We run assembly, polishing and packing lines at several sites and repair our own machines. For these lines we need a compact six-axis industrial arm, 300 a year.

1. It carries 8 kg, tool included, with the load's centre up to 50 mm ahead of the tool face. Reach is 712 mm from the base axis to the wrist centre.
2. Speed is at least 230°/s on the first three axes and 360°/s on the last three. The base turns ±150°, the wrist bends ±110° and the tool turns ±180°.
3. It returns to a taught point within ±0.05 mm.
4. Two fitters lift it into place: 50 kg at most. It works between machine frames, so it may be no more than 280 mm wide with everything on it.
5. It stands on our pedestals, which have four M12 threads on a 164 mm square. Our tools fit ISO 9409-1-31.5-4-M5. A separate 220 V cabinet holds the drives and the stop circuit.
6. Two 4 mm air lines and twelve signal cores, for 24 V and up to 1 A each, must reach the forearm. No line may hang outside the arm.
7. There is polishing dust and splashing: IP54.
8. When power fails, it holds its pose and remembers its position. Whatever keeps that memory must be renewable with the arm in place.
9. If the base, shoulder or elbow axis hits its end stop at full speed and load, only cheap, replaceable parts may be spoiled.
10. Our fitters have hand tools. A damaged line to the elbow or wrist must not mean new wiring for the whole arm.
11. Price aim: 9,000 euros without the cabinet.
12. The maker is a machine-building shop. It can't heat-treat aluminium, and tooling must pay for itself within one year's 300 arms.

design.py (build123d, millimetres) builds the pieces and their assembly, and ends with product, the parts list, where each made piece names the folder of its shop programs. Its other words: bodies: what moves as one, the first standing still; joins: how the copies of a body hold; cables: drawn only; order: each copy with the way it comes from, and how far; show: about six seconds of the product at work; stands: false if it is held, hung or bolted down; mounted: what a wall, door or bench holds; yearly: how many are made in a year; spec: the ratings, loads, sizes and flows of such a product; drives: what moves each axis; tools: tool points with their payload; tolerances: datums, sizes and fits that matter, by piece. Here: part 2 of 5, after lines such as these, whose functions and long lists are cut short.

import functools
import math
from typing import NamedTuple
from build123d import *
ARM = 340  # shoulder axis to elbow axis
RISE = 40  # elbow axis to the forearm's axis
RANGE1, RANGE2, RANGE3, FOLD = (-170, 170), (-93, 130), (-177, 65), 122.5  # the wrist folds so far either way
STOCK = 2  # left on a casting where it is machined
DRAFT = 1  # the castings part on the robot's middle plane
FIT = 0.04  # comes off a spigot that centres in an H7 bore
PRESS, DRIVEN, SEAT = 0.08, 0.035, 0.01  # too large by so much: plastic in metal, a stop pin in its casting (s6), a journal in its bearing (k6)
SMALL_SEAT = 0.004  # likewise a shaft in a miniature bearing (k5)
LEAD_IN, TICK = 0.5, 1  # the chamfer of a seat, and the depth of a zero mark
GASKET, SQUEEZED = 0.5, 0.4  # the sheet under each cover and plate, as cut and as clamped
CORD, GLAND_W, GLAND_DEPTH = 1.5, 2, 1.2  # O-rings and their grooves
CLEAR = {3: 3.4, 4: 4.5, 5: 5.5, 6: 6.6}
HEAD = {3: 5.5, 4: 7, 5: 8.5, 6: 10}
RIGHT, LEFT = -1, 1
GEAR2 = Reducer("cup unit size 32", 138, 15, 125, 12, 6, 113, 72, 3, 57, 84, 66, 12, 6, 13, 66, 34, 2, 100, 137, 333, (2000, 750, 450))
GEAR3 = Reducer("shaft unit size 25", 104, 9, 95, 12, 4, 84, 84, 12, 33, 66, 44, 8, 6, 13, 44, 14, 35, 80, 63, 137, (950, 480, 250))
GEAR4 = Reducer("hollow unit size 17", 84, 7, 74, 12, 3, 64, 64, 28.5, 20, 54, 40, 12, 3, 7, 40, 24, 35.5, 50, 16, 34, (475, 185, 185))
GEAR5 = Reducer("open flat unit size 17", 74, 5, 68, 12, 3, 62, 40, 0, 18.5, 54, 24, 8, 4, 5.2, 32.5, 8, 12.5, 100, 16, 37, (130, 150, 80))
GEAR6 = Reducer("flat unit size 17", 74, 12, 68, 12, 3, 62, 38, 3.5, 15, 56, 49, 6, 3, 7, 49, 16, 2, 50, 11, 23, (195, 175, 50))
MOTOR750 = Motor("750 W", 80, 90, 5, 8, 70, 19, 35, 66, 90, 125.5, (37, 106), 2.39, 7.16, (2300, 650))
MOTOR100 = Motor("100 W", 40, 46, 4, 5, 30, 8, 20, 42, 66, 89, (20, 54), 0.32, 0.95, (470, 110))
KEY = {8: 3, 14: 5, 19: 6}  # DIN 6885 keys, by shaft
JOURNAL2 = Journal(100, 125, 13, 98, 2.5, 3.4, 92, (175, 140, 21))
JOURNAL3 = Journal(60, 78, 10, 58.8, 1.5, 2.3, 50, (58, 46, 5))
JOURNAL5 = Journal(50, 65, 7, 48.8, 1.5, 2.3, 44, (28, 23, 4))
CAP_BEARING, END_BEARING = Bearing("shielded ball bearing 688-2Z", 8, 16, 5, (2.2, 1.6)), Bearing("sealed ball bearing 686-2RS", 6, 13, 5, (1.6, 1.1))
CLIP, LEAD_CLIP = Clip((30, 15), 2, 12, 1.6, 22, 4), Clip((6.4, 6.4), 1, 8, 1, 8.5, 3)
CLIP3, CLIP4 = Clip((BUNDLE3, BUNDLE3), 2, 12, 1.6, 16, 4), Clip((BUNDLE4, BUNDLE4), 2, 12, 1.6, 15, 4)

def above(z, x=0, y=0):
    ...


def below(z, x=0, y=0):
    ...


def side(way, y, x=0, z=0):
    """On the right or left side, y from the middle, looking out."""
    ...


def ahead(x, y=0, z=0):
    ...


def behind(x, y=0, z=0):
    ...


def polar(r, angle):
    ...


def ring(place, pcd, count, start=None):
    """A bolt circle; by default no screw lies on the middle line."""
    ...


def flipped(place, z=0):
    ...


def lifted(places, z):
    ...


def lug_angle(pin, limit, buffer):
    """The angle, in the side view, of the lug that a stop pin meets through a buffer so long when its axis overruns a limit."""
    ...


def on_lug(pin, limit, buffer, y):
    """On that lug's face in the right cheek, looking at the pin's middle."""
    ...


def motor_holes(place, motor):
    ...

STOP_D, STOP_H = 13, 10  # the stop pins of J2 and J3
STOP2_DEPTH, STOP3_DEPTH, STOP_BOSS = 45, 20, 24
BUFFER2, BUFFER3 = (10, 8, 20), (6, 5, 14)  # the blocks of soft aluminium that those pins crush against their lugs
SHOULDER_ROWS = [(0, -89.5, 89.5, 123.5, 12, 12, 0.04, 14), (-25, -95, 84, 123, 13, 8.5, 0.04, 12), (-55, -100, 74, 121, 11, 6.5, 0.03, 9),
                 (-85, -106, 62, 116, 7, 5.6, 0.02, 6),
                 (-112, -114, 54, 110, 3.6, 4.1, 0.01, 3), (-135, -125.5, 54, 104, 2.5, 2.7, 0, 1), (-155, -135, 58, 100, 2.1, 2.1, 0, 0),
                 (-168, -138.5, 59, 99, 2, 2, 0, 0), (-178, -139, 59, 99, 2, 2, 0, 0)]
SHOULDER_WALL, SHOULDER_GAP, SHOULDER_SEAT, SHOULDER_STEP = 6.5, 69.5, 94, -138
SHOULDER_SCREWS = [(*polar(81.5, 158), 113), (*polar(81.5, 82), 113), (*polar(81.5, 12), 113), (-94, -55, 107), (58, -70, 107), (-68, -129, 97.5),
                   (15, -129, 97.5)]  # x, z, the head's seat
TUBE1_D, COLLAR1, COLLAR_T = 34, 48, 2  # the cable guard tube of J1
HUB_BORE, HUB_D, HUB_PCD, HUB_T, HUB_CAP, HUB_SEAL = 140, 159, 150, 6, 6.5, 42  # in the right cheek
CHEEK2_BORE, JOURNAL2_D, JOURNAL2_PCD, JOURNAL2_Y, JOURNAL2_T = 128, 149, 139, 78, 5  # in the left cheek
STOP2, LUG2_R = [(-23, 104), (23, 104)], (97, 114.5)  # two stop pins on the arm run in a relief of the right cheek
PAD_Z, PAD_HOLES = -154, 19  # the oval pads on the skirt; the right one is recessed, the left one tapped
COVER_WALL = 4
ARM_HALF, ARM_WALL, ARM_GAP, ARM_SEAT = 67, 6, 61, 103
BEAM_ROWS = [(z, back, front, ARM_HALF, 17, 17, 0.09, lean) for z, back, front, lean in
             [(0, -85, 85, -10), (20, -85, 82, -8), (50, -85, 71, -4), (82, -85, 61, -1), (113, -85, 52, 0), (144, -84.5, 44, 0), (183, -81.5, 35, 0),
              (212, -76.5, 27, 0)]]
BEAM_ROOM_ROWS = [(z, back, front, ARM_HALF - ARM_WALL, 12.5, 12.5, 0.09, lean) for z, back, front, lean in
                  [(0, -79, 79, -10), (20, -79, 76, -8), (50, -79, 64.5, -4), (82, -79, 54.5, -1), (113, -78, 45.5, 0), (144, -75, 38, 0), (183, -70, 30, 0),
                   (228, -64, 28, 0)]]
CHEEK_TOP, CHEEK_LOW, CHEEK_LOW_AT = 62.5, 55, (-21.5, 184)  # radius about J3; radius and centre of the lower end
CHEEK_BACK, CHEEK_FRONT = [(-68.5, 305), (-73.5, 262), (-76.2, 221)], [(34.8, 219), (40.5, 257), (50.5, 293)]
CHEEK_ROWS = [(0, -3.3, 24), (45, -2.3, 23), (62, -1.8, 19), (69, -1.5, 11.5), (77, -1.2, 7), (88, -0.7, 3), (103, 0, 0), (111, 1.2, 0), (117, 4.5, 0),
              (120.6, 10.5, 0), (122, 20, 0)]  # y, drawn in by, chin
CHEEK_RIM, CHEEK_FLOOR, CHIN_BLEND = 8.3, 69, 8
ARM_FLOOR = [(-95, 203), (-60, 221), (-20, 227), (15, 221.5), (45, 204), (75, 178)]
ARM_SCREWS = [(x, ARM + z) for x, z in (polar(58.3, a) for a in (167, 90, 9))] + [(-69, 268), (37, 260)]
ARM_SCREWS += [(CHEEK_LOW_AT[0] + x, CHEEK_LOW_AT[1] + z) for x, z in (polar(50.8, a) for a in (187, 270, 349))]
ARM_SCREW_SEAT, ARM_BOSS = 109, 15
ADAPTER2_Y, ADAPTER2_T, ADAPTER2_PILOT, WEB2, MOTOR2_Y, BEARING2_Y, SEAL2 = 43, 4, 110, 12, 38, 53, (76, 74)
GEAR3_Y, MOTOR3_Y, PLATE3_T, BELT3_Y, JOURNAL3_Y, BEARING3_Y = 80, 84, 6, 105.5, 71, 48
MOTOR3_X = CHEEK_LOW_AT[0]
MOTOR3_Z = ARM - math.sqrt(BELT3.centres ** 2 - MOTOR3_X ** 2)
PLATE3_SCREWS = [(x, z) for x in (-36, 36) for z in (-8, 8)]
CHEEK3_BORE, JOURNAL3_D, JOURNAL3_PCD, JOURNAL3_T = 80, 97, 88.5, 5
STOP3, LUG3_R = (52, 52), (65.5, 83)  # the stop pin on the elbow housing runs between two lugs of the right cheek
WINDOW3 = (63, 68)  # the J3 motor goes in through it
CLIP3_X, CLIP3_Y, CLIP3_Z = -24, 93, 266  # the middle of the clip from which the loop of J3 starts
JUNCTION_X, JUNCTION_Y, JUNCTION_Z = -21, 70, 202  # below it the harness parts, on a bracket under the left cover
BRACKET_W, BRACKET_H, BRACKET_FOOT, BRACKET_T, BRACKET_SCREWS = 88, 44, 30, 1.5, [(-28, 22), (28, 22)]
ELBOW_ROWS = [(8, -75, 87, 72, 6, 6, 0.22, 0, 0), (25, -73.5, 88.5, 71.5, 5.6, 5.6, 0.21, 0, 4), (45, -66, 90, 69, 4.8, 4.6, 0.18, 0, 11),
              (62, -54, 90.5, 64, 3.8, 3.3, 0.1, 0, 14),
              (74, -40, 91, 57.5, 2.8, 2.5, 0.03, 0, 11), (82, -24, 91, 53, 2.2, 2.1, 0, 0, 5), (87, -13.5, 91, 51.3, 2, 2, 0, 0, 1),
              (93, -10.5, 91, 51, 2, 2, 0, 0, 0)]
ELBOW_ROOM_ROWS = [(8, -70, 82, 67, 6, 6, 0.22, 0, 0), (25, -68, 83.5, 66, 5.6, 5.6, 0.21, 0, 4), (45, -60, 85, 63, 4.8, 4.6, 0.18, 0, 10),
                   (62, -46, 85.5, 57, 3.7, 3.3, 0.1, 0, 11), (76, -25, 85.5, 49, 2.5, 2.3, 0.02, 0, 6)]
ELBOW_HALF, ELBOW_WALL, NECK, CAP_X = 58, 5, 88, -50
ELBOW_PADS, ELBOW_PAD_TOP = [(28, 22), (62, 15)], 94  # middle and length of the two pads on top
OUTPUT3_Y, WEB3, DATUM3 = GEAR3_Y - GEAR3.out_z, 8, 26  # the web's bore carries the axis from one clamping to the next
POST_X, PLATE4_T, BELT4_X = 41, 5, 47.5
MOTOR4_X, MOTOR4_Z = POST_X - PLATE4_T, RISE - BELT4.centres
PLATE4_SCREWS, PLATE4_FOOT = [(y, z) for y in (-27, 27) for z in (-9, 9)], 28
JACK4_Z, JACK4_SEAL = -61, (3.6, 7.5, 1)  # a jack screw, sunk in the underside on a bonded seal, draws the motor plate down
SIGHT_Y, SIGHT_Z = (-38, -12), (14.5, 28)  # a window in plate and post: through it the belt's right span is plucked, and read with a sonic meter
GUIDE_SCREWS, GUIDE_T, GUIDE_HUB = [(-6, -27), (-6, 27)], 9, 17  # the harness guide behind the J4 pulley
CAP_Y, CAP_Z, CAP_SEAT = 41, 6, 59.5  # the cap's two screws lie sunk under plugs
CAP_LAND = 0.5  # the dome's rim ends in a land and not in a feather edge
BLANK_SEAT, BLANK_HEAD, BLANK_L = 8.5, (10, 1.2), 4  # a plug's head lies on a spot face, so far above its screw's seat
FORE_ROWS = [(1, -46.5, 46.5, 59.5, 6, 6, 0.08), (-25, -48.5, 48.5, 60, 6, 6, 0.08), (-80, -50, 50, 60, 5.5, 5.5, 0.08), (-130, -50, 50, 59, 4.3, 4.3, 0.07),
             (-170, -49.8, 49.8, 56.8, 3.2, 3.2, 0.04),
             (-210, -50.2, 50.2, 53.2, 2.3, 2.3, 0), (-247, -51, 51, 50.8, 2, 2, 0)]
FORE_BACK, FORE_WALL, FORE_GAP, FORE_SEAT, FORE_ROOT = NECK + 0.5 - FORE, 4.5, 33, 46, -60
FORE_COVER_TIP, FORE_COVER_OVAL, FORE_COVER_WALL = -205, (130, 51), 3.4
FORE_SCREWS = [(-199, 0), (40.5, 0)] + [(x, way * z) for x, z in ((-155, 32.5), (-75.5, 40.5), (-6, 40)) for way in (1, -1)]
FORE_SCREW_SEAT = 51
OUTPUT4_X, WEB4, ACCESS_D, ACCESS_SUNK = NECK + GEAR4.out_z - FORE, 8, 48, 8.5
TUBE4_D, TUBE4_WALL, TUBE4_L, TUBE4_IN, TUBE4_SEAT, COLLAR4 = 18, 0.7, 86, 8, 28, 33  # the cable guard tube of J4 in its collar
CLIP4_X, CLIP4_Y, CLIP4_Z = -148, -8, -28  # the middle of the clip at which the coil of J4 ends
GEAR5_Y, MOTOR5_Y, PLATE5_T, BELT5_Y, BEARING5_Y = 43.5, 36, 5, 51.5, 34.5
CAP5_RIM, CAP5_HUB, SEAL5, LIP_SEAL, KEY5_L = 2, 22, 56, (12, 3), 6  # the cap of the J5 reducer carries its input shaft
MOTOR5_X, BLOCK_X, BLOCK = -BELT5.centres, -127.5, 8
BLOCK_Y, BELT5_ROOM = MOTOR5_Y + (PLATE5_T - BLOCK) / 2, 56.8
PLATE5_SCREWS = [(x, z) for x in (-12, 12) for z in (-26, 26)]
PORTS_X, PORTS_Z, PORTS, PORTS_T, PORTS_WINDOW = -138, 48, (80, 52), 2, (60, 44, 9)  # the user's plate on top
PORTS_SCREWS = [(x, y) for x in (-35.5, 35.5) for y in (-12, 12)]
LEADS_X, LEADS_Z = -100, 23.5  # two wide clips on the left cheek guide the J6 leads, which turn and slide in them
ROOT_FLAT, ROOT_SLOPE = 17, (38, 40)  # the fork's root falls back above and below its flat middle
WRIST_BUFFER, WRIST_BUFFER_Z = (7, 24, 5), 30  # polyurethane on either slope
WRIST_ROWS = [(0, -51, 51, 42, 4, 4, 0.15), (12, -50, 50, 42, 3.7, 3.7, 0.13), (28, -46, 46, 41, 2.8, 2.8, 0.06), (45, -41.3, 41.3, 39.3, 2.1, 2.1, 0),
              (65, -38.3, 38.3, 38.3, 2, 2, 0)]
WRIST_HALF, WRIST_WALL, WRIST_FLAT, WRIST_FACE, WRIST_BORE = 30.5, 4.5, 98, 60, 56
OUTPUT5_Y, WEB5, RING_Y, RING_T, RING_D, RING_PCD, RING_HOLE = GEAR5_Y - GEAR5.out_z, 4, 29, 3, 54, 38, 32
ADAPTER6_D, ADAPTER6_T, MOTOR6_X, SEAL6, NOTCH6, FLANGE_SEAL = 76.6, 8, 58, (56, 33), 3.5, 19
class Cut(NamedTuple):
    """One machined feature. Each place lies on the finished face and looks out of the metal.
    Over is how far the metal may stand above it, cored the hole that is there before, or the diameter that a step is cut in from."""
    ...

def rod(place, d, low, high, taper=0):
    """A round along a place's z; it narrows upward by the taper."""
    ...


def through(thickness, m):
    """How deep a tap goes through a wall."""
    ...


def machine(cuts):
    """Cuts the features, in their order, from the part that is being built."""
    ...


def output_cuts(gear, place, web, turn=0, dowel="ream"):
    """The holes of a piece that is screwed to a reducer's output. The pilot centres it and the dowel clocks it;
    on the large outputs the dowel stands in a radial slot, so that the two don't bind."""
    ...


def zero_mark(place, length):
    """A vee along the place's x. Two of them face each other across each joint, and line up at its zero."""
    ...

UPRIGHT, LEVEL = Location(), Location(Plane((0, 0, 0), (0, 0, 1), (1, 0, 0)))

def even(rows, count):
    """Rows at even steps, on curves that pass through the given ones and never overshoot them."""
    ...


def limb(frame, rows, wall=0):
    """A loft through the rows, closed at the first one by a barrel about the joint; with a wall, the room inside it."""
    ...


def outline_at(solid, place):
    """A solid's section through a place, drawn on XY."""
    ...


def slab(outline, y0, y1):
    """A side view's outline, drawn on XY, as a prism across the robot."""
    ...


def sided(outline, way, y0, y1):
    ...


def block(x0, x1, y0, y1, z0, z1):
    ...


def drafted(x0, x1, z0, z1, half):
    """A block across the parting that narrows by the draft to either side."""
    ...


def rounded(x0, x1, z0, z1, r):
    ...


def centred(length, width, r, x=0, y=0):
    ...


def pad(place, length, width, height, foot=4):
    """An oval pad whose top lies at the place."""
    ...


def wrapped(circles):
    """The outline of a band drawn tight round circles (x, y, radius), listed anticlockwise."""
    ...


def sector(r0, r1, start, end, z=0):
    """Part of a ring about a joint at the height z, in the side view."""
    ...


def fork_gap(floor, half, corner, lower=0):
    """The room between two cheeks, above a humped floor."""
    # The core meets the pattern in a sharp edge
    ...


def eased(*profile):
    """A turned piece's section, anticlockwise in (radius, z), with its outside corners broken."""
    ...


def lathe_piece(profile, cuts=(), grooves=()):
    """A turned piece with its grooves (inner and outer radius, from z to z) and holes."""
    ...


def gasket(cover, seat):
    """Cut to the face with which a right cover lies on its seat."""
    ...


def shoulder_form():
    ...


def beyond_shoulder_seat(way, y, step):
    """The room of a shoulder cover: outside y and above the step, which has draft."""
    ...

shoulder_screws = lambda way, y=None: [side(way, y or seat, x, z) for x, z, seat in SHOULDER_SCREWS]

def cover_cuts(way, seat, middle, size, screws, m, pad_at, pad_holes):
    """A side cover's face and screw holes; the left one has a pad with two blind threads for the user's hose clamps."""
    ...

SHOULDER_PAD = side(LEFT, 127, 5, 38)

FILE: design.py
def shoulder_cover_cuts(way):
    edge = Cut("Edge", "pocket", [side(way, SHOULDER_SEAT + SQUEEZED, -38, SHOULDER_STEP + 0.3 - 6.5)], centred(130, 13, 6.2), 0.3, 14)
    return [*cover_cuts(way, SHOULDER_SEAT, (-10, -24), (216, 244), shoulder_screws(way), 4, SHOULDER_PAD, PAD_HOLES), edge]


@functools.cache
def shoulder_cover_casting(way):
    """Its skin and its hollow."""
    low = SHOULDER_SEAT + SQUEEZED - STOCK
    form, inside = shoulder_form(), limb(UPRIGHT, SHOULDER_ROWS, COVER_WALL)
    with BuildPart() as room:
        add(inside)
        add(beyond_shoulder_seat(way, low - 1, SHOULDER_STEP + 13), mode=Mode.INTERSECT)
        add([rod(side(way, low, x, z), 11, -2, 30, -2) for x, z, _ in SHOULDER_SCREWS], mode=Mode.SUBTRACT)
        if way == LEFT:
            add(pad(flipped(SHOULDER_PAD, -10.5), 29, 11, 3, 2), mode=Mode.SUBTRACT)
    with BuildPart() as cover:
        add(form)
        add(beyond_shoulder_seat(way, low, SHOULDER_STEP + 0.3 - STOCK), mode=Mode.INTERSECT)
        if way == LEFT:
            add(pad(SHOULDER_PAD, 29, 11, 3.5, 2))
    return cover.solid(), room.part


def side_cover(casting, cuts):
    skin, room = casting
    with BuildPart() as cover:
        add(skin)
        add(room, mode=Mode.SUBTRACT)
        machine(cuts)
    return cover.part


@functools.cache
def make_right_shoulder_cover():
    return side_cover(shoulder_cover_casting(RIGHT), shoulder_cover_cuts(RIGHT))


def make_left_shoulder_cover():
    return side_cover(shoulder_cover_casting(LEFT), shoulder_cover_cuts(LEFT))


def make_shoulder_gasket():
    return gasket(make_right_shoulder_cover(), SHOULDER_SEAT)


# ================================================================ upper arm
def cheek(y, less, chin=0):
    """The side view of the elbow fork at y, drawn in by less."""
    (x0, z0), low = CHEEK_LOW_AT, CHEEK_LOW - less
    points = [(x, ARM + z) for x, z in (polar(CHEEK_TOP - less, a) for a in range(-12, 175, 31))] + [(x + less, z) for x, z in CHEEK_BACK]
    points += [(x0 + x, z0 + z * (low + chin) / low) for x, z in (polar(low, a) for a in range(180, 361, 30))] + [(x - less, z) for x, z in CHEEK_FRONT]
    return Wire([Edge.make_spline([Vector(x, y, z) for x, z in points], periodic=True, parameters=list(range(len(points) + 1)))])


@functools.cache
def fork_half(way):
    return Solid.make_loft([cheek(way * y, less, chin) for y, less, chin in even(CHEEK_ROWS, 24)])


@functools.cache
def arm_skin():
    beam, halves = limb(UPRIGHT, BEAM_ROWS), [fork_half(way) & block(-120, 120, -ARM_SEAT - STOCK, ARM_SEAT + STOCK, 50, 450) for way in (RIGHT, LEFT)]
    tip = lug_angle(STOP3, RANGE3[1], BUFFER3[2]) - 2
    with BuildPart() as lug:  # the lower stop of J3
        outline = wrapped([(40, -22, 5), (33, -76, 5), (*polar(LUG3_R[1] - 7, tip), 5)])
        extrude(outline.moved(side(RIGHT, 50, 0, ARM)), CHEEK_FLOOR + 2 - 50, dir=(0, -1, 0), taper=DRAFT)
    with BuildPart() as skin:
        add(halves)
        add(beam)
        fillet(skin.edges(Select.NEW), CHIN_BLEND)
        add(lug.part)
        add(pad(MARK2_AT * Pos(0, 0, STOCK), 10, 6, 1.2 + STOCK))
    return skin.solid()


@functools.cache
def arm_gap():
    """Between the cheeks, with the scoop below it and the relief in which the stop pin of J3 runs."""
    gap = fork_gap(ARM_FLOOR, ARM_GAP, 10)
    scoop = rod(Pos(-85, 0, 118) * Rot(0, 7, 0) * Pos(-260, 0, 0), 520, -6, 112) & block(-95, -60, -ARM_GAP + 0.5, ARM_GAP - 0.5, 0, 300)
    with BuildPart() as room:
        add(gap)
        add(scoop)
        add(sided(sector(*LUG3_R, *(lug_angle(STOP3, limit, BUFFER3[2]) for limit in RANGE3[::-1]), ARM), RIGHT, 45, CHEEK_FLOOR + 2.5))
    return room.solid()


@functools.cache
def arm_room():
    """The hollow of the beam and the pocket in each cheek."""
    inside, roof = limb(UPRIGHT, BEAM_ROOM_ROWS), fork_gap(ARM_FLOOR, 90, 5, ARM_WALL)
    pockets = [Solid.extrude(Face(cheek(way * CHEEK_FLOOR, CHEEK_RIM)), (0, way * (ARM_SEAT + 12 - CHEEK_FLOOR), 0)) for way in (RIGHT, LEFT)]
    edge = WINDOW3[0] / 2 - STOCK
    pads = [sided(centred(26, 30, 4, MOTOR3_X + way * (edge + 13), MOTOR3_Z), RIGHT, 60, MOTOR3_Y + STOCK) for way in (-1, 1)]
    windows = [sided(centred(*(v - less for v in WINDOW3), 7, MOTOR3_X, MOTOR3_Z), way, 40, CHEEK_FLOOR + 5) for way, less in ((RIGHT, 2 * STOCK), (LEFT, 0))]
    with BuildPart() as room:
        add(inside)
        add(roof, mode=Mode.SUBTRACT)
        add([rod(side(RIGHT, 0), GEAR2.od + 8, ADAPTER2_Y - WEB2, 75, -16), rod(side(LEFT, 0), JOURNAL2.od + 12, 52, 75, -20)], mode=Mode.SUBTRACT)
        add([rod(place, STOP_BOSS, -STOP2_DEPTH - 4, 3, -2) for place in STOP2_PLACES], mode=Mode.SUBTRACT)
        add(sided(centred(200, ARM_WALL, 1, 0, STOP2[0][1]), RIGHT, ARM_HALF - STOP2_DEPTH + 5, ARM_HALF), mode=Mode.SUBTRACT)  # a rib ties them to both walls
        add(windows)
        add(pockets)
        add([*pads, sided(sector(59, 92, 172, 246, ARM), RIGHT, 65, 77), rod(CLIP3_AT, 16, -16, 0, 5)], mode=Mode.SUBTRACT)
        extrude(centred(BRACKET_W - 14, 16, 5).moved(BRACKET_SEAT * Pos(0, 0, STOCK)), 2 * STOCK, dir=(0, -1, 0), mode=Mode.SUBTRACT)
        add([rod(side(way, 0, 0, ARM), 2 * CHEEK_TOP - 12, 65, y + STOCK) for way, y in ((RIGHT, GEAR3_Y - GEAR3.flange), (LEFT, JOURNAL3_Y))],
            mode=Mode.SUBTRACT)
        add([rod(side(way, 0, 0, ARM), d - 2 * STOCK, ARM_GAP, 80) for way, d in ((RIGHT, GEAR3.body), (LEFT, CHEEK3_BORE))])
        add([rod(side(way, 0), d - 2 * STOCK, y, ARM_HALF + 10)
             for way, d, y in ((RIGHT, ADAPTER2_PILOT, 25), (RIGHT, GEAR2.od + 2, ADAPTER2_Y + STOCK), (LEFT, JOURNAL2.od, 45))])
    return room.solid()


GEAR3_SEAT = side(RIGHT, GEAR3_Y - GEAR3.flange, 0, ARM)
JOURNAL3_SEAT = side(LEFT, JOURNAL3_Y, 0, ARM)
CLIP3_AT = side(LEFT, CLIP3_Y - CLIP3.middle, CLIP3_X - CLIP3.reach, CLIP3_Z)
JUNCTION_AT = side(LEFT, JUNCTION_Y, JUNCTION_X, JUNCTION_Z) * Rot(0, 0, 180)
JUNCTION_PLACES = [JUNCTION_AT * Pos(*spot) for spot in BRACKET_SCREWS]
BRACKET_SEAT = JUNCTION_AT * Pos(0, BRACKET_SCREWS[0][1] + 0.5)
PLATE3_PLACES = [side(RIGHT, MOTOR3_Y, MOTOR3_X + x, MOTOR3_Z + z) for x, z in PLATE3_SCREWS]
STOP2_PLACES = [side(RIGHT, ARM_HALF - 0.5, *pin) for pin in STOP2]
BUFFERS3 = [Pos(0, 0, ARM) * on_lug(STOP3, limit, BUFFER3[2], ARM_GAP + 0.5 + BUFFER3[1] / 2) for limit in RANGE3]
MARK2_AT = side(LEFT, ARM_HALF + 1.2, 0, 94) * Rot(0, 0, 90)  # zero mark of J2
arm_screws = lambda way, y: [side(way, y, x, z) for x, z in ARM_SCREWS]
ARM_CUTS = [
    Cut("Cover seat", "face", [side(way, ARM_SEAT, -7, 266) for way in (RIGHT, LEFT)], (156, 290), over=2 * STOCK),
    Cut("Adapter seat", "bore", [side(RIGHT, ADAPTER2_Y)], GEAR2.od + 2, over=ARM_HALF - ADAPTER2_Y + 0.5, cored=ADAPTER2_PILOT - 2 * STOCK),
    Cut("Adapter pilot", "seat", [side(RIGHT, ADAPTER2_Y)], ADAPTER2_PILOT, WEB2 + 0.5, cored=ADAPTER2_PILOT - 2 * STOCK),
    Cut("Bearing face", "bore", [side(LEFT, ARM_HALF - 1)], JOURNAL2.od + 6, over=1.5, cored=JOURNAL2.od - 2 * STOCK),
    Cut("Bearing seat", "seat", [side(LEFT, ARM_HALF - 1)], JOURNAL2.od, 15, cored=JOURNAL2.od - 2 * STOCK),
    Cut("Stop seats", "bore", STOP2_PLACES, STOP_D + 2, over=3),
    Cut("Stops", "seat", STOP2_PLACES, STOP_D, STOP2_DEPTH),
    Cut("Mark pad", "bore", [MARK2_AT], 13, over=STOCK + 0.5),
    zero_mark(MARK2_AT, 11),
    Cut("Reducer seat", "bore", [GEAR3_SEAT], GEAR3.od + 1, over=STOCK + 0.5, cored=GEAR3.body - 2 * STOCK),
    Cut("Reducer pilot", "seat", [GEAR3_SEAT], GEAR3.body, 10.5, cored=GEAR3.body - 2 * STOCK),
    Cut("Motor plate seat", "bore", [side(RIGHT, MOTOR3_Y, MOTOR3_X, MOTOR3_Z)], 87, over=STOCK + 0.5, cored=56),
    Cut("Motor window", "pocket", [side(RIGHT, MOTOR3_Y, MOTOR3_X, MOTOR3_Z)], centred(*WINDOW3, 6.5), MOTOR3_Y - ARM_GAP + 12),
    Cut("Journal seat", "bore", [JOURNAL3_SEAT], JOURNAL3_D + 1, over=STOCK + 0.5, cored=CHEEK3_BORE - 2 * STOCK),
    Cut("Journal pilot", "seat", [JOURNAL3_SEAT], CHEEK3_BORE, 10.5, cored=CHEEK3_BORE - 2 * STOCK),
    Cut("J2 reducer screws", "tap", ring(side(RIGHT, ADAPTER2_Y), GEAR2.pcd, GEAR2.screws), GEAR2.m, through(WEB2, GEAR2.m)),
    Cut("Motor plate screws", "tap", PLATE3_PLACES, 5, 11.5),
    Cut("Clip screw", "tap", [CLIP3_AT], 4, 9),
    Cut("Bracket seat", "pocket", [BRACKET_SEAT], centred(BRACKET_W - 8, 22, 8.2), over=STOCK + 0.5),
    Cut("Junction screws", "tap", JUNCTION_PLACES, 4, 7.6),
    Cut("Cover screws", "tap", arm_screws(RIGHT, ARM_SEAT) + arm_screws(LEFT, ARM_SEAT), 4, 11.2),
    Cut("Gate", "pocket", [side(RIGHT, -22, 0, BEAM_ROWS[0][1] - 11.6)], rounded(-26, 26, -12, 12, 11), over=44),  # leaves a flat under the root
]
ARM_JIG = [Cut("J3 reducer screws", "tap", ring(GEAR3_SEAT, GEAR3.pcd, GEAR3.screws), GEAR3.m, through(10, 4)),
           Cut("Journal screws", "tap", ring(JOURNAL3_SEAT, JOURNAL3_PCD, 6, 0), 4, through(10, 4)),
           Cut("Zero mark", "drill", [above(ARM + CHEEK_TOP + 2, 0, ARM_GAP + 2.5)], 1.5, TICK + 0.3)]


def make_upper_arm():
    skin, gap, room = arm_skin(), arm_gap(), arm_room()
    with BuildPart() as arm:
        add(skin)
        add(gap, mode=Mode.SUBTRACT)
        add(room, mode=Mode.SUBTRACT)
        machine(ARM_CUTS + ARM_JIG)
    return arm.part


ELBOW_COVER_PAD = side(LEFT, 126, 1, ARM - 1) * Rot(0, 0, 17)
elbow_cover_cuts = lambda way: cover_cuts(way, ARM_SEAT, (-7, 266), (156, 290), arm_screws(way, ARM_SCREW_SEAT), 4, ELBOW_COVER_PAD, PAD_HOLES)


@functools.cache
def elbow_cover_casting(way):
    low, top = ARM_SEAT + SQUEEZED - STOCK, CHEEK_ROWS[-1][0] - COVER_WALL
    form = fork_half(way)
    room = Solid.make_loft([cheek(way * y, CHEEK_RIM + less)
                            for y, less in even([(low - 1, -0.3), (110, 0.4), (top - 2.5, 2), (top - 0.6, 5.5), (top, 10)], 10)])
    room -= [rod(place, ARM_BOSS, -2, 22, -2) for place in arm_screws(way, low)]
    with BuildPart() as cover:
        add(form)
        add(sided(rounded(-120, 120, 50, 450, 1), way, low, 130), mode=Mode.INTERSECT)
        if way == LEFT:
            add(pad(ELBOW_COVER_PAD, 29, 11, 4, 2))
            room -= pad(flipped(ELBOW_COVER_PAD, -10.5), 29, 11, 3, 2)
    return cover.solid(), room


@functools.cache
def make_right_elbow_cover():
    return side_cover(elbow_cover_casting(RIGHT), elbow_cover_cuts(RIGHT))


def make_left_elbow_cover():
    return side_cover(elbow_cover_casting(LEFT), elbow_cover_cuts(LEFT))


def make_elbow_gasket():
    return gasket(make_right_elbow_cover(), ARM_SEAT)


# ================================================================ elbow housing
@functools.cache
def elbow_form():
    return limb(LEVEL, ELBOW_ROWS)


@functools.cache
def elbow_inside():
    return (limb(LEVEL, ELBOW_ROOM_ROWS) & block(-100, 100, ELBOW_WALL - ELBOW_HALF, ELBOW_HALF - ELBOW_WALL, -100, 100)).solid()


@functools.cache
def elbow_skin():
    form = elbow_form()
    with BuildPart() as skin:
        add(form)
        add(drafted(CAP_X - 1.5 * STOCK, NECK + 1.5 * STOCK, -100, 110, ELBOW_HALF), mode=Mode.INTERSECT)
        add([drafted(x - length / 2, x + length / 2, 84, ELBOW_PAD_TOP, 5) for x, length in ELBOW_PADS])
        add(pad(MARK3_AT * Pos(0, 0, STOCK), 8, 6, 0.8 + STOCK, 2))
    return skin.solid()

def cap_bosses(x0, x1):
    """Ribs from the side walls, for the cap's screws."""
    return [Solid.extrude(wrapped([(-CAP_Z, way * CAP_Y, 6.5), (-CAP_Z, way * (CAP_Y + 20), 9)]).moved(ahead(x0)), (x1 - x0, 0, 0)) for way in (RIGHT, LEFT)]


@functools.cache
def elbow_room():
    """Open behind, at the neck and on the left."""
    inside = elbow_inside()
    posts = [block(POST_X - STOCK, POST_X + 10, y - 20, y + 20, MOTOR4_Z - 15, RISE + 1) for y in (-41, 41)]
    posts[0] -= Solid.extrude(rounded(*SIGHT_Y, *SIGHT_Z, 4).moved(Plane.YZ.offset(POST_X - 5).location), (20, 0, 0))
    with BuildPart() as room:
        add(inside)
        add([rod(side(RIGHT, 0), 58, OUTPUT3_Y - WEB3 - STOCK, 46, -50), rod(side(RIGHT, 0), GEAR3.body + 4, 44, 60, -20),
             rod(side(LEFT, 0), JOURNAL3.od + 9, 46, 60, -10), rod(STOP3_AT, STOP_BOSS, -STOP3_DEPTH - 3.5, 0, -8)], mode=Mode.SUBTRACT)
        add([*posts, rod(JACK4_AT, 16, -6, 9, -8)], mode=Mode.SUBTRACT)
        add(cap_bosses(CAP_X - 10, CAP_X + 15), mode=Mode.SUBTRACT)
        add(rod(NECK_AT, GEAR4.spigot - 2 * STOCK, -14, 14))
        add([rod(side(LEFT, 0), JOURNAL3.od - 2 * STOCK, 40, ELBOW_HALF + 10), rod(side(RIGHT, 0), DATUM3 - 2 * STOCK, 30, 55),
             rod(side(RIGHT, 0), GEAR3.out_d - 2 * STOCK, OUTPUT3_Y + STOCK, 55), rod(side(RIGHT, 0), GEAR3.body - 2, OUTPUT3_Y + 3 + STOCK, ELBOW_HALF + 10)])
    return room.solid()


NECK_AT = ahead(NECK, 0, RISE)
JACK4_AT = below(JACK4_Z, MOTOR4_X + PLATE4_T / 2)
STOP3_AT = side(RIGHT, ELBOW_HALF - 0.5, *STOP3)
MARK3_AT = side(LEFT, ELBOW_HALF + 0.8, 0, 69) * Rot(0, 0, 90)  # zero mark of J3
PLATE4_PLACES = [behind(POST_X, y, MOTOR4_Z + z) for y, z in PLATE4_SCREWS]
GUIDE_AT = behind(POST_X, 0, RISE)
GUIDE_PLACES = [GUIDE_AT * Pos(*spot) for spot in GUIDE_SCREWS]
CAP_PLACES = [behind(CAP_X, way * CAP_Y, CAP_Z) for way in (RIGHT, LEFT)]
ELBOW_CUTS = [
    Cut("Neck", "face", [NECK_AT * Pos(8)], (130, 114), over=2.5 * STOCK),
    Cut("J4 reducer seat", "seat", [NECK_AT], GEAR4.spigot, 13, cored=GEAR4.spigot - 2 * STOCK),
    Cut("J4 reducer screws", "tap", ring(NECK_AT, GEAR4.pcd, GEAR4.screws), GEAR4.m, 6.5),
    Cut("Cap seat", "face", [behind(CAP_X, 0, 6)], (130, 128), over=2.5 * STOCK),
    Cut("Cap screws", "tap", CAP_PLACES, 4, 7.7),
    Cut("Posts", "pocket", [behind(POST_X, 0, MOTOR4_Z)], rounded(-21, RISE - MOTOR4_Z + 6, -34, 34, 10.5), over=STOCK + 0.5),
    Cut("Jack screw seat", "bore", [JACK4_AT], JACK4_SEAL[1] + 1, over=11),
    Cut("Jack screw", "drill", [JACK4_AT], CLEAR[3], 7),
    Cut("J3 reducer recess", "bore", [side(RIGHT, OUTPUT3_Y + 3)], GEAR3.body + 1.5, over=ELBOW_HALF - OUTPUT3_Y - 3, cored=GEAR3.out_d - 2 * STOCK),
    Cut("Output pilot", "seat", [side(RIGHT, OUTPUT3_Y + 3)], GEAR3.out_d, 3, cored=DATUM3 - 2 * STOCK),
    Cut("Datum", "seat", [side(RIGHT, OUTPUT3_Y)], DATUM3, WEB3 + STOCK + 0.5, cored=DATUM3 - 2 * STOCK),
    *output_cuts(GEAR3, side(RIGHT, OUTPUT3_Y), WEB3 + STOCK),
    Cut("Stop seat", "bore", [STOP3_AT], STOP_D + 2, over=1.5),
    Cut("Stop", "seat", [STOP3_AT], STOP_D, STOP3_DEPTH),
    Cut("Mark pad", "bore", [MARK3_AT], 13, over=STOCK + 0.5),
    zero_mark(MARK3_AT, 9),
    zero_mark(side(LEFT, ELBOW_ROWS[-2][3] + 0.2, NECK - 1.5, RISE), 5),
    Cut("Bearing seat", "seat", [side(LEFT, ELBOW_HALF)], JOURNAL3.od, 13.5, cored=JOURNAL3.od - 2 * STOCK),
    Cut("Spot face", "bore", [side(LEFT, WEB3 - OUTPUT3_Y)], GEAR3.out_pcd + HEAD[GEAR3.out_m] + 2, over=STOCK + 0.5, cored=DATUM3),
]
ELBOW_JIG = [Cut("Motor plate and guide screws", "tap", PLATE4_PLACES + GUIDE_PLACES, 4, through(10, 4))]


def make_elbow_housing():
    skin, room = elbow_skin(), elbow_room()
    with BuildPart() as housing:
        add(skin)
        add(room, mode=Mode.SUBTRACT)
        machine(ELBOW_CUTS + ELBOW_JIG)
    return housing.part


# The cap is drawn like a right cover, with its dome toward -y.
CAP_TURN = Rot(0, 0, 90)
CAP_SCREWS = [side(RIGHT, CAP_SEAT, way * CAP_Y, CAP_Z) for way in (RIGHT, LEFT)]


def cap_cuts():
    seat = flipped(side(RIGHT, SQUEEZED - CAP_X))
    rim = outline_at(elbow_form().moved(CAP_TURN), seat * Pos(0, 0, -CAP_LAND))
    return [*cover_cuts(RIGHT, -CAP_X, (0, CAP_Z), (130, 128), CAP_SCREWS, 4, Location(), 0),
            Cut("Land", "contour", [seat], rim, 2 * CAP_LAND, CAP_LAND),
            Cut("Plug seats", "bore", lifted(CAP_SCREWS, BLANK_SEAT), BLANK_HEAD[0] + 2, over=4)]


@functools.cache
def elbow_cap_casting():
    low = STOCK - SQUEEZED + CAP_X
    with BuildPart() as cap:
        with BuildSketch(Plane.YZ.offset(low)):
            Rectangle(2 * ELBOW_HALF, 200)
        extrude(amount=-40, taper=2 * DRAFT)
        add(elbow_form(), mode=Mode.INTERSECT)
    with BuildPart() as room:
        add(elbow_inside())
        add(block(-100, low + 1, -100, 100, -100, 100), mode=Mode.INTERSECT)
        add(cap_bosses(-100, low + 2), mode=Mode.SUBTRACT)
    return cap.solid().moved(CAP_TURN), room.solid().moved(CAP_TURN)


@functools.cache
def make_elbow_cap():
    """Closes the way in for the J4 motor, flush with the housing."""
    return side_cover(elbow_cap_casting(), cap_cuts())


def make_cap_gasket():
    return gasket(make_elbow_cap(), -CAP_X)


# ================================================================ forearm
@functools.cache
def fore_form():
    return limb(LEVEL, FORE_ROWS)


@functools.cache
def fore_inside(wall):
    return limb(LEVEL, FORE_ROWS, wall)


def fore_cover_outline(less=0):
    """Oval at the rear, and past the forearm's edges elsewhere."""
    (length, height), middle = (v - less for v in FORE_COVER_OVAL), FORE_COVER_TIP + FORE_COVER_OVAL[0]
    oval = Edge.make_spline([(middle - length * math.cos(math.radians(a)), height * math.sin(math.radians(a))) for a in range(-90, 91, 10)], [(-1, 0), (1, 0)],
                            parameters=list(range(19)))
    return Face(Wire([oval, *Wire.make_polygon([oval @ 1, (58, height + 6), (58, -height - 6), oval @ 0], close=False).edges()]))


def fore_cover_room(way, y, less, draft):
    return Solid.make_loft([fore_cover_outline(less + k * draft).moved(side(RIGHT, -way * (y + 20 * k))).outer_wire() for k in (0, 1)], ruled=True)


@functools.cache
def fore_skin():
    form, covers = fore_form(), [fore_cover_room(way, FORE_SEAT + STOCK, STOCK, -1) for way in (RIGHT, LEFT)]
    with BuildPart() as skin:
        add(form)
        add(drafted(FORE_BACK - 1.5 * STOCK, 100, -100, 100, 70), mode=Mode.INTERSECT)
        add(covers, mode=Mode.SUBTRACT)
    return skin.solid()


def fore_gap(more=0):
    """Between the cheeks; its root falls back where the wrist folds up."""
    with BuildPart(mode=Mode.PRIVATE) as gap:
        with BuildSketch(Plane.XZ) as view:
            root, back, high = FORE_ROOT - more, FORE_ROOT - more - ROOT_SLOPE[0], ROOT_FLAT + ROOT_SLOPE[1]
            Polygon((root, ROOT_FLAT), (root, -ROOT_FLAT), (back, -high), (60, -high), (60, high), (back, high), align=None)
            fillet(view.vertices().filter_by(lambda v: abs(v.Y) < 20), 25)
        extrude(amount=FORE_GAP + 20 * bool(more), both=True)
    return gap.solid()


@functools.cache
def fore_room():
    """The hollow with its side windows, the J4 cup and the way for the driver."""
    inside, root, rim = fore_inside(FORE_WALL), fore_gap(5.5), FORE_SEAT - 7
    window = wrapped([(-172, 0, 18), (-140, -17, 12), (-79, -14, 11), (-79, 14, 11), (-140, 17, 12)])
    with BuildPart() as room:
        add(inside)
        add(block(OUTPUT4_X + WEB4, FORE_ROOT, -rim, rim, -60, 60), mode=Mode.INTERSECT)
        add([root, rod(ACCESS_AT, ACCESS_D + 10, -4.5, 8), rod(ahead(OUTPUT4_X), ACCESS_D + 2, 0, WEB4 + STOCK)], mode=Mode.SUBTRACT)
        add(block(PORTS_X - PORTS[0] / 2 - 1, PORTS_X + PORTS[0] / 2 + 1, -PORTS[1] / 2, PORTS[1] / 2, PORTS_Z - 7, 60), mode=Mode.SUBTRACT)
        add([sided(window, way, 30, FORE_SEAT + 12) for way in (RIGHT, LEFT)])
        ledges = [block(BLOCK_X - 7, FORE_ROOT, -MOTOR5_Y - STOCK - 0.5, -MOTOR5_Y + 7, z - 14, z + 14) for z in (-35.5, 35.5)]  # for the motor plate
        add([*ledges, rod(CLIP4_AT, 17, -12, STOCK, 6)], mode=Mode.SUBTRACT)
        add(Solid.extrude(centred(*PORTS_WINDOW).moved(above(20, PORTS_X)), (0, 0, 40)))
        add([rod(ahead(OUTPUT4_X), GEAR4.od - 1, -32, -3 - STOCK), rod(ahead(OUTPUT4_X), TUBE4_SEAT - 2 * STOCK, -6, WEB4 + 2 * STOCK),
             rod(ahead(FORE_ROOT), ACCESS_D - 2 * STOCK, -ACCESS_SUNK - 8, 0)])
    return room.solid()


def fore_scoops():
    """Where the wrist's nose passes the inner edges of the cheeks."""
    half, hub, scoops = ADAPTER6_D / 2 + 2.3, WRIST_FLAT / 2 - 1.5, []
    for up in (1, -1):
        nose = Rot(0, -up * (FOLD + 1), 0)
        swept = rod(nose * ahead(0), 2 * half + 4, 20, 110).fuse(block(20, 110, -half, half, -25 - 25 * up, 25 - 25 * up).moved(nose))
        scoops += [(swept & block(-100, 20, y, y + half - FORE_GAP + 0.1, -60, 60)) - rod(side(LEFT, 0), 2 * hub, -50, 50) for y in (FORE_GAP - 0.1, -half)]
    return scoops


def fore_bores():
    return [rod(side(way, 0), d - 2 * STOCK, FORE_GAP, FORE_SEAT + 12) for way, d in ((RIGHT, GEAR5.body), (LEFT, JOURNAL5.od))]


OUTPUT4_AT = behind(OUTPUT4_X)
GEAR5_SEAT = side(RIGHT, GEAR5_Y - GEAR5.flange)
ACCESS_AT = ahead(FORE_ROOT - ACCESS_SUNK)
PORTS_AT = above(PORTS_Z, PORTS_X)
PLATE5_PLACES = [side(RIGHT, MOTOR5_Y, MOTOR5_X + x, z) for x, z in PLATE5_SCREWS]
BLOCK_PLACES = [side(RIGHT, BLOCK_Y, BLOCK_X, z) for z in (-25, 25)]
CLIP4_AT = above(CLIP4_Z - CLIP4.middle, CLIP4_X + CLIP4.reach, CLIP4_Y) * Rot(0, 0, 180)
LEAD_CLIPS = [side(LEFT, FORE_SEAT, LEADS_X, up * (LEADS_Z + LEAD_CLIP.reach)) * Rot(0, 0, 90 * up) for up in (1, -1)]
BUFFERS5 = [Rot(turn, 0, 0) * Pos(FORE_ROOT - (WRIST_BUFFER_Z - ROOT_FLAT) * ROOT_SLOPE[0] / ROOT_SLOPE[1], 0, WRIST_BUFFER_Z)
            * Rot(0, math.degrees(math.atan2(*ROOT_SLOPE[::-1])), 0) for turn in (0, 180)]
fore_screws = lambda way, y: [side(way, y, x, z) for x, z in FORE_SCREWS]
FORE_CUTS = [
    Cut("Rear face", "face", [behind(FORE_BACK)], (114, 114), over=2.5 * STOCK),
    Cut("Cup", "bore", [OUTPUT4_AT * Pos(0, 0, 3)], GEAR4.od + 3, over=OUTPUT4_X - 3 - FORE_BACK, cored=TUBE4_SEAT - 2 * STOCK),
    Cut("Output pilot", "seat", [OUTPUT4_AT * Pos(0, 0, 3)], GEAR4.out_d, 3, cored=TUBE4_SEAT - 2 * STOCK),
    Cut("Guard tube collar", "bore", [OUTPUT4_AT], COLLAR4 + 0.5, COLLAR_T + 0.1, cored=TUBE4_SEAT - 2 * STOCK),
    Cut("Guard tube seat", "seat", [OUTPUT4_AT * Pos(0, 0, -COLLAR_T - 0.1)], TUBE4_SEAT, WEB4 + 0.5, cored=TUBE4_SEAT - 2 * STOCK),
    *output_cuts(GEAR4, OUTPUT4_AT, WEB4, 180),
    Cut("Cover seat", "pocket", [side(way, FORE_SEAT) for way in (RIGHT, LEFT)], fore_cover_outline(), over=10),
    Cut("Reducer seat", "bore", [GEAR5_SEAT], GEAR5.od + 0.6, over=FORE_SEAT - GEAR5_Y + GEAR5.flange, cored=GEAR5.body - 2 * STOCK),
    Cut("Reducer pilot", "seat", [GEAR5_SEAT], GEAR5.body, 6.5, cored=GEAR5.body - 2 * STOCK),
    Cut("Motor plate seat", "pocket", [side(RIGHT, MOTOR5_Y)], rounded(BLOCK_X - 6, MOTOR5_X + 23.5, -32, 32, 4.5), over=FORE_SEAT - MOTOR5_Y),
    Cut("Tension block seat", "pocket", [side(RIGHT, MOTOR5_Y, BLOCK_X)], centred(11, 62, 4.2), MOTOR5_Y - BLOCK_Y),
    Cut("Bearing seat", "seat", [side(LEFT, FORE_SEAT)], JOURNAL5.od, FORE_SEAT - FORE_GAP + 0.5, cored=JOURNAL5.od - 2 * STOCK),  # the outer ring floats
    Cut("Reducer screws", "tap", ring(GEAR5_SEAT, GEAR5.pcd, GEAR5.screws), GEAR5.m, through(GEAR5_Y - GEAR5.flange - FORE_GAP, 3)),
    Cut("Motor plate screws", "tap", PLATE5_PLACES + BLOCK_PLACES, 3, through(7, 3)),
    Cut("Cover screws", "tap", fore_screws(RIGHT, FORE_SEAT) + fore_screws(LEFT, FORE_SEAT), 3, 6),
    Cut("Clip screws", "tap", LEAD_CLIPS, 3, through(7, 3)),
    Cut("Plate seat", "pocket", [PORTS_AT], rounded(-PORTS[0] / 2 - 0.3, PORTS[0] / 2 + 0.3, -PORTS[1] / 2 - 0.3, PORTS[1] / 2 + 0.3, 8.3), over=2.5),
    Cut("Plate screws", "tap", [PORTS_AT * Pos(x, y) for x, y in PORTS_SCREWS], 3, through(7, 3)),
    Cut("Clip seat", "bore", [CLIP4_AT], 18, over=STOCK + 0.5),
    Cut("Plug seat", "bore", [ACCESS_AT], ACCESS_D + 3.5, over=ACCESS_SUNK + 1, cored=ACCESS_D - 2 * STOCK),
    Cut("Plug bore", "seat", [ACCESS_AT], ACCESS_D, 6, cored=ACCESS_D - 2 * STOCK),
    Cut("Spot face", "back", [flipped(OUTPUT4_AT, -WEB4)], ACCESS_D - 2, over=STOCK + 0.5),
    zero_mark(side(LEFT, FORE_ROWS[-1][3] + 0.5, FORE_BACK + 3), 8),
    zero_mark(ahead(FORE_ROWS[0][2] - 0.8, FORE_GAP + 3.5) * Rot(0, 0, 90), 8),
]
FORE_JIG = [Cut("Harness clip screw", "tap", [CLIP4_AT], 4, 7.5)]


def make_forearm():
    skin, gap, room = fore_skin(), fore_gap(), fore_room()
    with BuildPart() as forearm:
        add(skin)
        add([gap, *fore_scoops()], mode=Mode.SUBTRACT)
        add([room, *fore_bores()], mode=Mode.SUBTRACT)
        machine(FORE_CUTS + FORE_JIG)
    return forearm.part


FORE_COVER_PAD = side(LEFT, 63, -80, 27)


def fore_cover_cuts(way):
    """The oval edge is milled to its step, and the right cover clear of the J5 pulleys."""
    band = ((fore_cover_outline(-13) - fore_cover_outline(0.25)) & rounded(-230, -95, -80, 80, 1)).face()
    return [*cover_cuts(way, FORE_SEAT, (-79, 0), (264, 108), fore_screws(way, FORE_SCREW_SEAT), 3, FORE_COVER_PAD, 13),
            Cut("Edge", "pocket", [side(way, FORE_SEAT + SQUEEZED)], band, 0.3, 10),
            *[Cut("Belt room", "pocket", [flipped(side(RIGHT, BELT5_ROOM))], wrapped([(0, 0, 16), (MOTOR5_X, 0, 18)]), over=2)] * (way == RIGHT)]


@functools.cache
def fore_cover_casting(way):
    low = FORE_SEAT + SQUEEZED - STOCK
    form, inside, outer, inner = fore_form(), fore_inside(FORE_COVER_WALL), fore_cover_room(way, low, 0.25 - STOCK, 0.5), fore_cover_room(way, low - 1, 4.5, 1)
    with BuildPart() as room:
        add(inside)
        add(inner, mode=Mode.INTERSECT)
        add([rod(side(way, low, x, z), 8.6, -2, 16, -2) for x, z in FORE_SCREWS], mode=Mode.SUBTRACT)
    with BuildPart() as cover:
        add(form)
        add(outer, mode=Mode.INTERSECT)
        if way == LEFT:
            add(pad(FORE_COVER_PAD, 22, 9, 3.5, 1.8))
    return cover.solid(), room.part


@functools.cache
def make_right_forearm_cover():
    return side_cover(fore_cover_casting(RIGHT), fore_cover_cuts(RIGHT))


def make_left_forearm_cover():
    return side_cover(fore_cover_casting(LEFT), fore_cover_cuts(LEFT))


def make_forearm_gasket():
    return gasket(make_right_forearm_cover(), FORE_SEAT)


# ================================================================ wrist body
@functools.cache
def wrist_skin():
    form = limb(LEVEL, WRIST_ROWS)
    with BuildPart() as skin:
        add(form)
        add(drafted(-80, WRIST_FACE + 1.5 * STOCK, -80, 80, 60), mode=Mode.INTERSECT)
        add([rod(side(way, WRIST_HALF + STOCK), WRIST_FLAT - 2 * STOCK, 0, 15, -3) for way in (RIGHT, LEFT)], mode=Mode.SUBTRACT)
        add(rod(side(RIGHT, OUTPUT5_Y + STOCK), GEAR5.out_d - 3 * STOCK, 0, 15, -10), mode=Mode.SUBTRACT)
    return skin.solid()


@functools.cache
def wrist_room():
    """Takes the J6 motor."""
    inside = limb(LEVEL, WRIST_ROWS, WRIST_WALL)
    with BuildPart() as room:
        add(inside)
        add(slab(rounded(-60, 46, -60, 60, 1), -21.5, 22), mode=Mode.INTERSECT)
        add(rod(side(RIGHT, OUTPUT5_Y), RING_HOLE - 1, -WEB5 - STOCK, 0), mode=Mode.SUBTRACT)  # under the heads of the output screws
        add(rod(ahead(WRIST_FACE), WRIST_BORE - 2 - 2 * STOCK, -18, 14))
        add(rod(side(LEFT, 0), RING_HOLE - 2 * STOCK, 15, WRIST_HALF + 10))
    return room.solid()


WRIST_CUTS = [
    Cut("Front face", "face", [ahead(WRIST_FACE)], (88, 88), over=2.5 * STOCK),
    Cut("Motor bore", "bore", [ahead(WRIST_FACE)], WRIST_BORE - 2, 20, cored=WRIST_BORE - 2 - 2 * STOCK),
    Cut("Adapter seat", "seat", [ahead(WRIST_FACE)], WRIST_BORE, 5, cored=WRIST_BORE - 2),
    Cut("Adapter screws", "tap", ring(ahead(WRIST_FACE), GEAR6.pcd, GEAR6.screws), GEAR6.m, 9.3),
    Cut("Flats", "bore", [side(way, WRIST_HALF) for way in (RIGHT, LEFT)], WRIST_FLAT, over=10),
    Cut("Reducer recess", "bore", [side(RIGHT, OUTPUT5_Y + 3)], GEAR5.body + 1.5, over=WRIST_HALF - OUTPUT5_Y - 3),
    Cut("Output pilot", "seat", [side(RIGHT, OUTPUT5_Y + 3)], GEAR5.out_d, 3),
    *output_cuts(GEAR5, side(RIGHT, OUTPUT5_Y), WEB5 + STOCK),
    Cut("Datum", "ream", [side(RIGHT, OUTPUT5_Y)], 10, WEB5 + STOCK),  # carries the axis from one clamping to the next, and clears the end bearing's inner ring
    zero_mark(side(LEFT, WRIST_ROWS[-1][3] + 0.4, WRIST_FACE - 7), 9),
    Cut("Ring seat", "seat", [side(LEFT, WRIST_HALF)], RING_D, WRIST_HALF - RING_Y, cored=RING_HOLE - 2 * STOCK),
    Cut("Cable hole", "bore", [side(LEFT, RING_Y)], RING_HOLE, 7.5, cored=RING_HOLE - 2 * STOCK),
    Cut("Spot face", "bore", [side(LEFT, WEB5 - OUTPUT5_Y)], RING_HOLE - 0.4, over=STOCK + 0.5),
    Cut("Ring screws", "tap", ring(side(LEFT, RING_Y), RING_PCD, 4), 3, through(7, 3)),
]


def make_wrist_body():
    skin, room = wrist_skin(), wrist_room()
    with BuildPart() as wrist:
        add(skin)
        add(room, mode=Mode.SUBTRACT)
        machine(WRIST_CUTS)
    return wrist.part


# ================================================================ turned pieces but for the J6 adapter, the tool flange and the stop pins
fitting = lambda d: (d - FIT) / 2


def adapter(od, thickness, pilot, motor_z, motor, gear):
    """Centres a motor on its reducer, and both in a casting."""
    recess = thickness - gear.depth - 0.2
    return eased((motor.pilot / 2, motor_z), (fitting(pilot), motor_z), (fitting(pilot), 0), (od / 2, 0), (od / 2, thickness), (gear.spigot / 2, thickness),
                 (gear.spigot / 2, recess), (motor.pilot / 2, recess))


def adapter_cuts(thickness, motor_z, motor, turn, gear, seals, thread):
    """An O-ring in either face keeps the grease in; no thread opens into it."""
    top, back = above(thickness), above(motor_z) * Rot(0, 0, turn)
    return [*(Cut("O-ring groove", "groove", [face], seal + CORD, GLAND_DEPTH) for face, seal in zip((top, flipped(back)), seals)),
            Cut("Reducer screws", "drill", ring(top, gear.pcd, gear.screws), CLEAR[gear.m], thickness),
            Cut("Motor screws", "tap", [flipped(p) for p in motor_holes(back, motor)], motor.m, thread)]


ADAPTER2 = adapter(GEAR2.od, ADAPTER2_T, ADAPTER2_PILOT, MOTOR2_Y - ADAPTER2_Y, MOTOR750, GEAR2)
ADAPTER2_CUTS = adapter_cuts(ADAPTER2_T, MOTOR2_Y - ADAPTER2_Y, MOTOR750, 0, GEAR2, SEAL2, through(ADAPTER2_Y + ADAPTER2_T - MOTOR2_Y, 5))
ADAPTER6 = adapter(ADAPTER6_D, ADAPTER6_T, WRIST_BORE, MOTOR6_X - WRIST_FACE, MOTOR100, GEAR6)
ADAPTER6_CUTS = adapter_cuts(ADAPTER6_T, MOTOR6_X - WRIST_FACE, MOTOR100, -90, GEAR6, SEAL6, 6.2)
ADAPTER6_CUTS += [zero_mark(above(ADAPTER6_T, -ADAPTER6_D / 2 + 0.5), 3)]


def make_j2_adapter():
    return lathe_piece(ADAPTER2, ADAPTER2_CUTS)


def make_j6_adapter():
    return lathe_piece(ADAPTER6, ADAPTER6_CUTS)


CAP5_FACE, CAP5_STEP = -LIP_SEAL[1], (GEAR5.pcd - 6.4) / 2
CAP5 = eased((LIP_SEAL[0] / 2, CAP5_FACE), (CAP5_STEP - 1, CAP5_FACE), (CAP5_STEP, -CAP5_RIM), (GEAR5.od / 2, -CAP5_RIM), (GEAR5.od / 2, 0),
             (fitting(GEAR5.spigot), 0), (fitting(GEAR5.spigot), 1.5), (CAP5_HUB / 2, 1.5), (CAP5_HUB / 2, CAP_BEARING.width),
             (CAP_BEARING.od / 2, CAP_BEARING.width), (CAP_BEARING.od / 2, 0), (LIP_SEAL[0] / 2, 0))
CAP5_CUTS = [Cut("O-ring groove", "groove", [above(0)], SEAL5 + CORD, GLAND_DEPTH),
             Cut("Screws", "drill", ring(above(0), GEAR5.pcd, GEAR5.screws), CLEAR[GEAR5.m], CAP5_RIM)]
END5 = GEAR5.out_z - 0.1 - END_BEARING.width  # the shoulder for the end bearing
WAVE5 = CAP_BEARING.width + LEAD_IN  # where the tighter seat of the wave generator begins
SHANK5_D, WAVE5_D, END5_D = GEAR5.shaft + SMALL_SEAT, GEAR5.shaft + SEAT, END_BEARING.d + SMALL_SEAT
SHAFT5 = eased((0, -GEAR5.reach), (SHANK5_D / 2, -GEAR5.reach), (SHANK5_D / 2, WAVE5), (WAVE5_D / 2, WAVE5), (WAVE5_D / 2, END5), (END5_D / 2, END5),
               (END5_D / 2, END5 + END_BEARING.width), (0, END5 + END_BEARING.width))
KEYS5 = [ahead(GEAR5.shaft / 2, 0, z) for z in (CAP_BEARING.width + KEY5_L / 2, GEAR5_Y - BELT5_Y)]  # under the wave generator and the pulley
KEY5, KEY5_SUNK = SlotOverall(KEY5_L, KEY[GEAR5.shaft]).face(), 0.6 * KEY[GEAR5.shaft]
SHAFT5_CUTS = [Cut("Keyways", "pocket", KEYS5, KEY5, KEY5_SUNK, 0.2)]


def make_j5_input_cap():
    """Closes the grease room of the J5 reducer, and holds the input shaft's lip seal and the bearing next to the pulley."""
    return lathe_piece(CAP5, CAP5_CUTS)


def make_j5_input_shaft():
    """Borne on either side of the wave generator: in the cap, and in the bore of the output. Its keys are as wide as that of the motor's shaft."""
    return lathe_piece(SHAFT5, SHAFT5_CUTS)


HUB_OUTPUT = ADAPTER2_Y + ADAPTER2_T + GEAR2.out_z - SHOULDER_SEAT
HUB_TOP, HUB_INSIDE, HUB_WALL = HUB_OUTPUT + HUB_CAP, GEAR2.body / 2 + 1, 6
HUB = eased((HUB_INSIDE, -5), (fitting(HUB_BORE), -5), (fitting(HUB_BORE), 0), (HUB_D / 2, 0), (HUB_D / 2, HUB_T), (HUB_INSIDE + HUB_WALL, HUB_T),
            (HUB_INSIDE + HUB_WALL, HUB_TOP - 5), (HUB_INSIDE + HUB_WALL - 5, HUB_TOP),
            (0, HUB_TOP), (0, HUB_OUTPUT), (GEAR2.out_d / 2, HUB_OUTPUT), (GEAR2.out_d / 2, HUB_OUTPUT - 3), (HUB_INSIDE, HUB_OUTPUT - 3))
HUB_SCREWS = ring(above(HUB_T), HUB_PCD, 12, 0)
HUB_CUTS = [*output_cuts(GEAR2, above(HUB_TOP), HUB_CAP, dowel="slot"), Cut("Cheek screws", "drill", HUB_SCREWS, CLEAR[5], HUB_T),
            Cut("Room for the cover's bosses", "bore", [above(HUB_T, x, z) for x, z, _ in SHOULDER_SCREWS[:3]], 14, HUB_T + 0.3),
            Cut("Grease port", "tap", [above(HUB_TOP)], 6, through(HUB_CAP, 6)),
            Cut("O-ring groove", "groove", [below(HUB_OUTPUT)], HUB_SEAL + CORD, GLAND_DEPTH)]


def make_j2_hub():
    """Ties the output of the J2 reducer to the right cheek, and closes its grease room; a nipple takes the plug's place for filling."""
    return lathe_piece(HUB, HUB_CUTS)


def journal(kind, flange, thickness, pilot, inner):
    """A flanged journal; the bearing's inner side lies at z = inner. Gives its section, the snap ring's groove and the relief for grinding."""
    seat, shoulder, outer, end = (kind.d + SEAT) / 2, kind.d / 2 + 2.5, inner + kind.width, inner - kind.clip - 3
    return (eased((kind.bore / 2, end), (seat, end), (seat, outer), (shoulder, outer), (shoulder, -5), (fitting(pilot), -5), (fitting(pilot), 0),
                  (flange / 2, 0), (flange / 2, thickness), (kind.bore / 2, thickness)),
            [(kind.groove / 2, seat, inner - kind.clip - 0.15, inner), (seat - 0.3, seat, outer - 1.6, outer)])


LINER_WALL, LINER_PLAY, LIP, LIP_SEAT = 2, 0.4, 3.5, 1.7  # a liner slips into its journal, with room to swell, and is held by screws
NECK5_D, NECK5_END, NECK5_SIDE, FLOOR5 = 22, -6, 1.5, 8.6  # the liner of J5 has a floor over the journal's screws, and a neck to the J6 motor's plugs


def liner_screws(kind, z):
    return ring(above(z), kind.bore + 10, 3, 90)


def liner5_screws(place):
    return ring(place, NECK5_D + 10, 2)


SPINDLE2, SPINDLE2_GROOVES = journal(JOURNAL2, JOURNAL2_D, JOURNAL2_T, CHEEK2_BORE, BEARING2_Y - JOURNAL2_Y)
SPINDLE2_CUTS = [Cut("Screws", "drill", ring(above(JOURNAL2_T), JOURNAL2_PCD, 6), CLEAR[4], JOURNAL2_T),
                 Cut("Liner screws", "tap", liner_screws(JOURNAL2, JOURNAL2_T), 3, 7.2)]
SPINDLE3, SPINDLE3_GROOVES = journal(JOURNAL3, JOURNAL3_D, JOURNAL3_T, CHEEK3_BORE, BEARING3_Y - JOURNAL3_Y)
SPINDLE3_CUTS = [Cut("Screws", "drill", ring(above(JOURNAL3_T), JOURNAL3_PCD, 6, 0), CLEAR[4], JOURNAL3_T),
                 Cut("Liner screws", "tap", liner_screws(JOURNAL3, JOURNAL3_T), 3, 7.2)]
RING_SHOULDER, RING_SEAT = BEARING5_Y - RING_Y, (JOURNAL5.d + SEAT) / 2
RING_CLIP = RING_SHOULDER + JOURNAL5.width
RING_END, RING_BORE = RING_CLIP + JOURNAL5.clip + 2, NECK5_D + 3  # the liner's neck passes with its tie on
RING = eased((RING_BORE / 2, 0), (fitting(RING_D), 0), (fitting(RING_D), RING_SHOULDER), (RING_SEAT, RING_SHOULDER), (RING_SEAT, RING_END),
             (JOURNAL5.bore / 2, RING_END), (JOURNAL5.bore / 2, RING_T), (RING_BORE / 2, RING_T))
RING_GROOVES = [(JOURNAL5.groove / 2, RING_SEAT, RING_CLIP, RING_CLIP + JOURNAL5.clip + 0.15), (RING_SEAT - 0.3, RING_SEAT, RING_SHOULDER, RING_SHOULDER + 1.6)]

RING_CUTS = [Cut("Screws", "drill", ring(below(0), RING_PCD, 4), CLEAR[3], RING_T), Cut("Liner screws", "tap", liner5_screws(below(0)), 3, through(RING_T, 3))]


def make_j2_journal():
    return lathe_piece(SPINDLE2, SPINDLE2_CUTS, SPINDLE2_GROOVES)


def make_j3_journal():
    return lathe_piece(SPINDLE3, SPINDLE3_CUTS, SPINDLE3_GROOVES)


def make_j5_journal():
    return lathe_piece(RING, RING_CUTS, RING_GROOVES)


def liner(kind, spindle):
    """An acetal bush that covers a journal's bore and both its rims."""
    end, top = min(z for _, z in spindle) - 1, max(z for _, z in spindle)
    r, bore, lip = (kind.bore - LINER_PLAY) / 2, kind.bore / 2 - LINER_WALL, top + LIP
    return [(bore + 0.8, end), (r - 0.3, end), (r, end + 0.6), (r, top), (r + 11, top), (r + 11, lip - 1), (r + 10, lip), (bore + 2.6, lip),
            (bore + 0.8, lip - 0.8), (bore, lip - 2.6), (bore, end + 1)]


def liner_cuts(kind, top):
    """The heads lie sunk, out of the harness's way."""
    places = liner_screws(kind, top + LIP)
    return [Cut("Counterbores", "bore", places, 6.5, LIP - LIP_SEAT), Cut("Screws", "drill", places, CLEAR[3], LIP)]


LINER2, LINER3 = liner(JOURNAL2, SPINDLE2), liner(JOURNAL3, SPINDLE3)
LINER2_CUTS, LINER3_CUTS = liner_cuts(JOURNAL2, JOURNAL2_T), liner_cuts(JOURNAL3, JOURNAL3_T)
LINER5_R, LINER5_LIP = (JOURNAL5.bore - LINER_PLAY) / 2, (RING_END + 0.2, RING_END + 1.3)
LINER5 = [(NECK5_D / 2 - LINER_WALL, NECK5_END), (NECK5_D / 2, NECK5_END), (NECK5_D / 2, RING_T), (LINER5_R - 0.3, RING_T), (LINER5_R, RING_T + 0.6),
          (LINER5_R, LINER5_LIP[0]), (LINER5_R + 2.7, LINER5_LIP[0]), (LINER5_R + 2.7, LINER5_LIP[1]), (LINER5_R - 1, LINER5_LIP[1]),
          (LINER5_R - LINER_WALL, RING_END), (LINER5_R - LINER_WALL, FLOOR5), (NECK5_D / 2 - 0.5, FLOOR5), (NECK5_D / 2 - LINER_WALL, FLOOR5 - 1.5)]
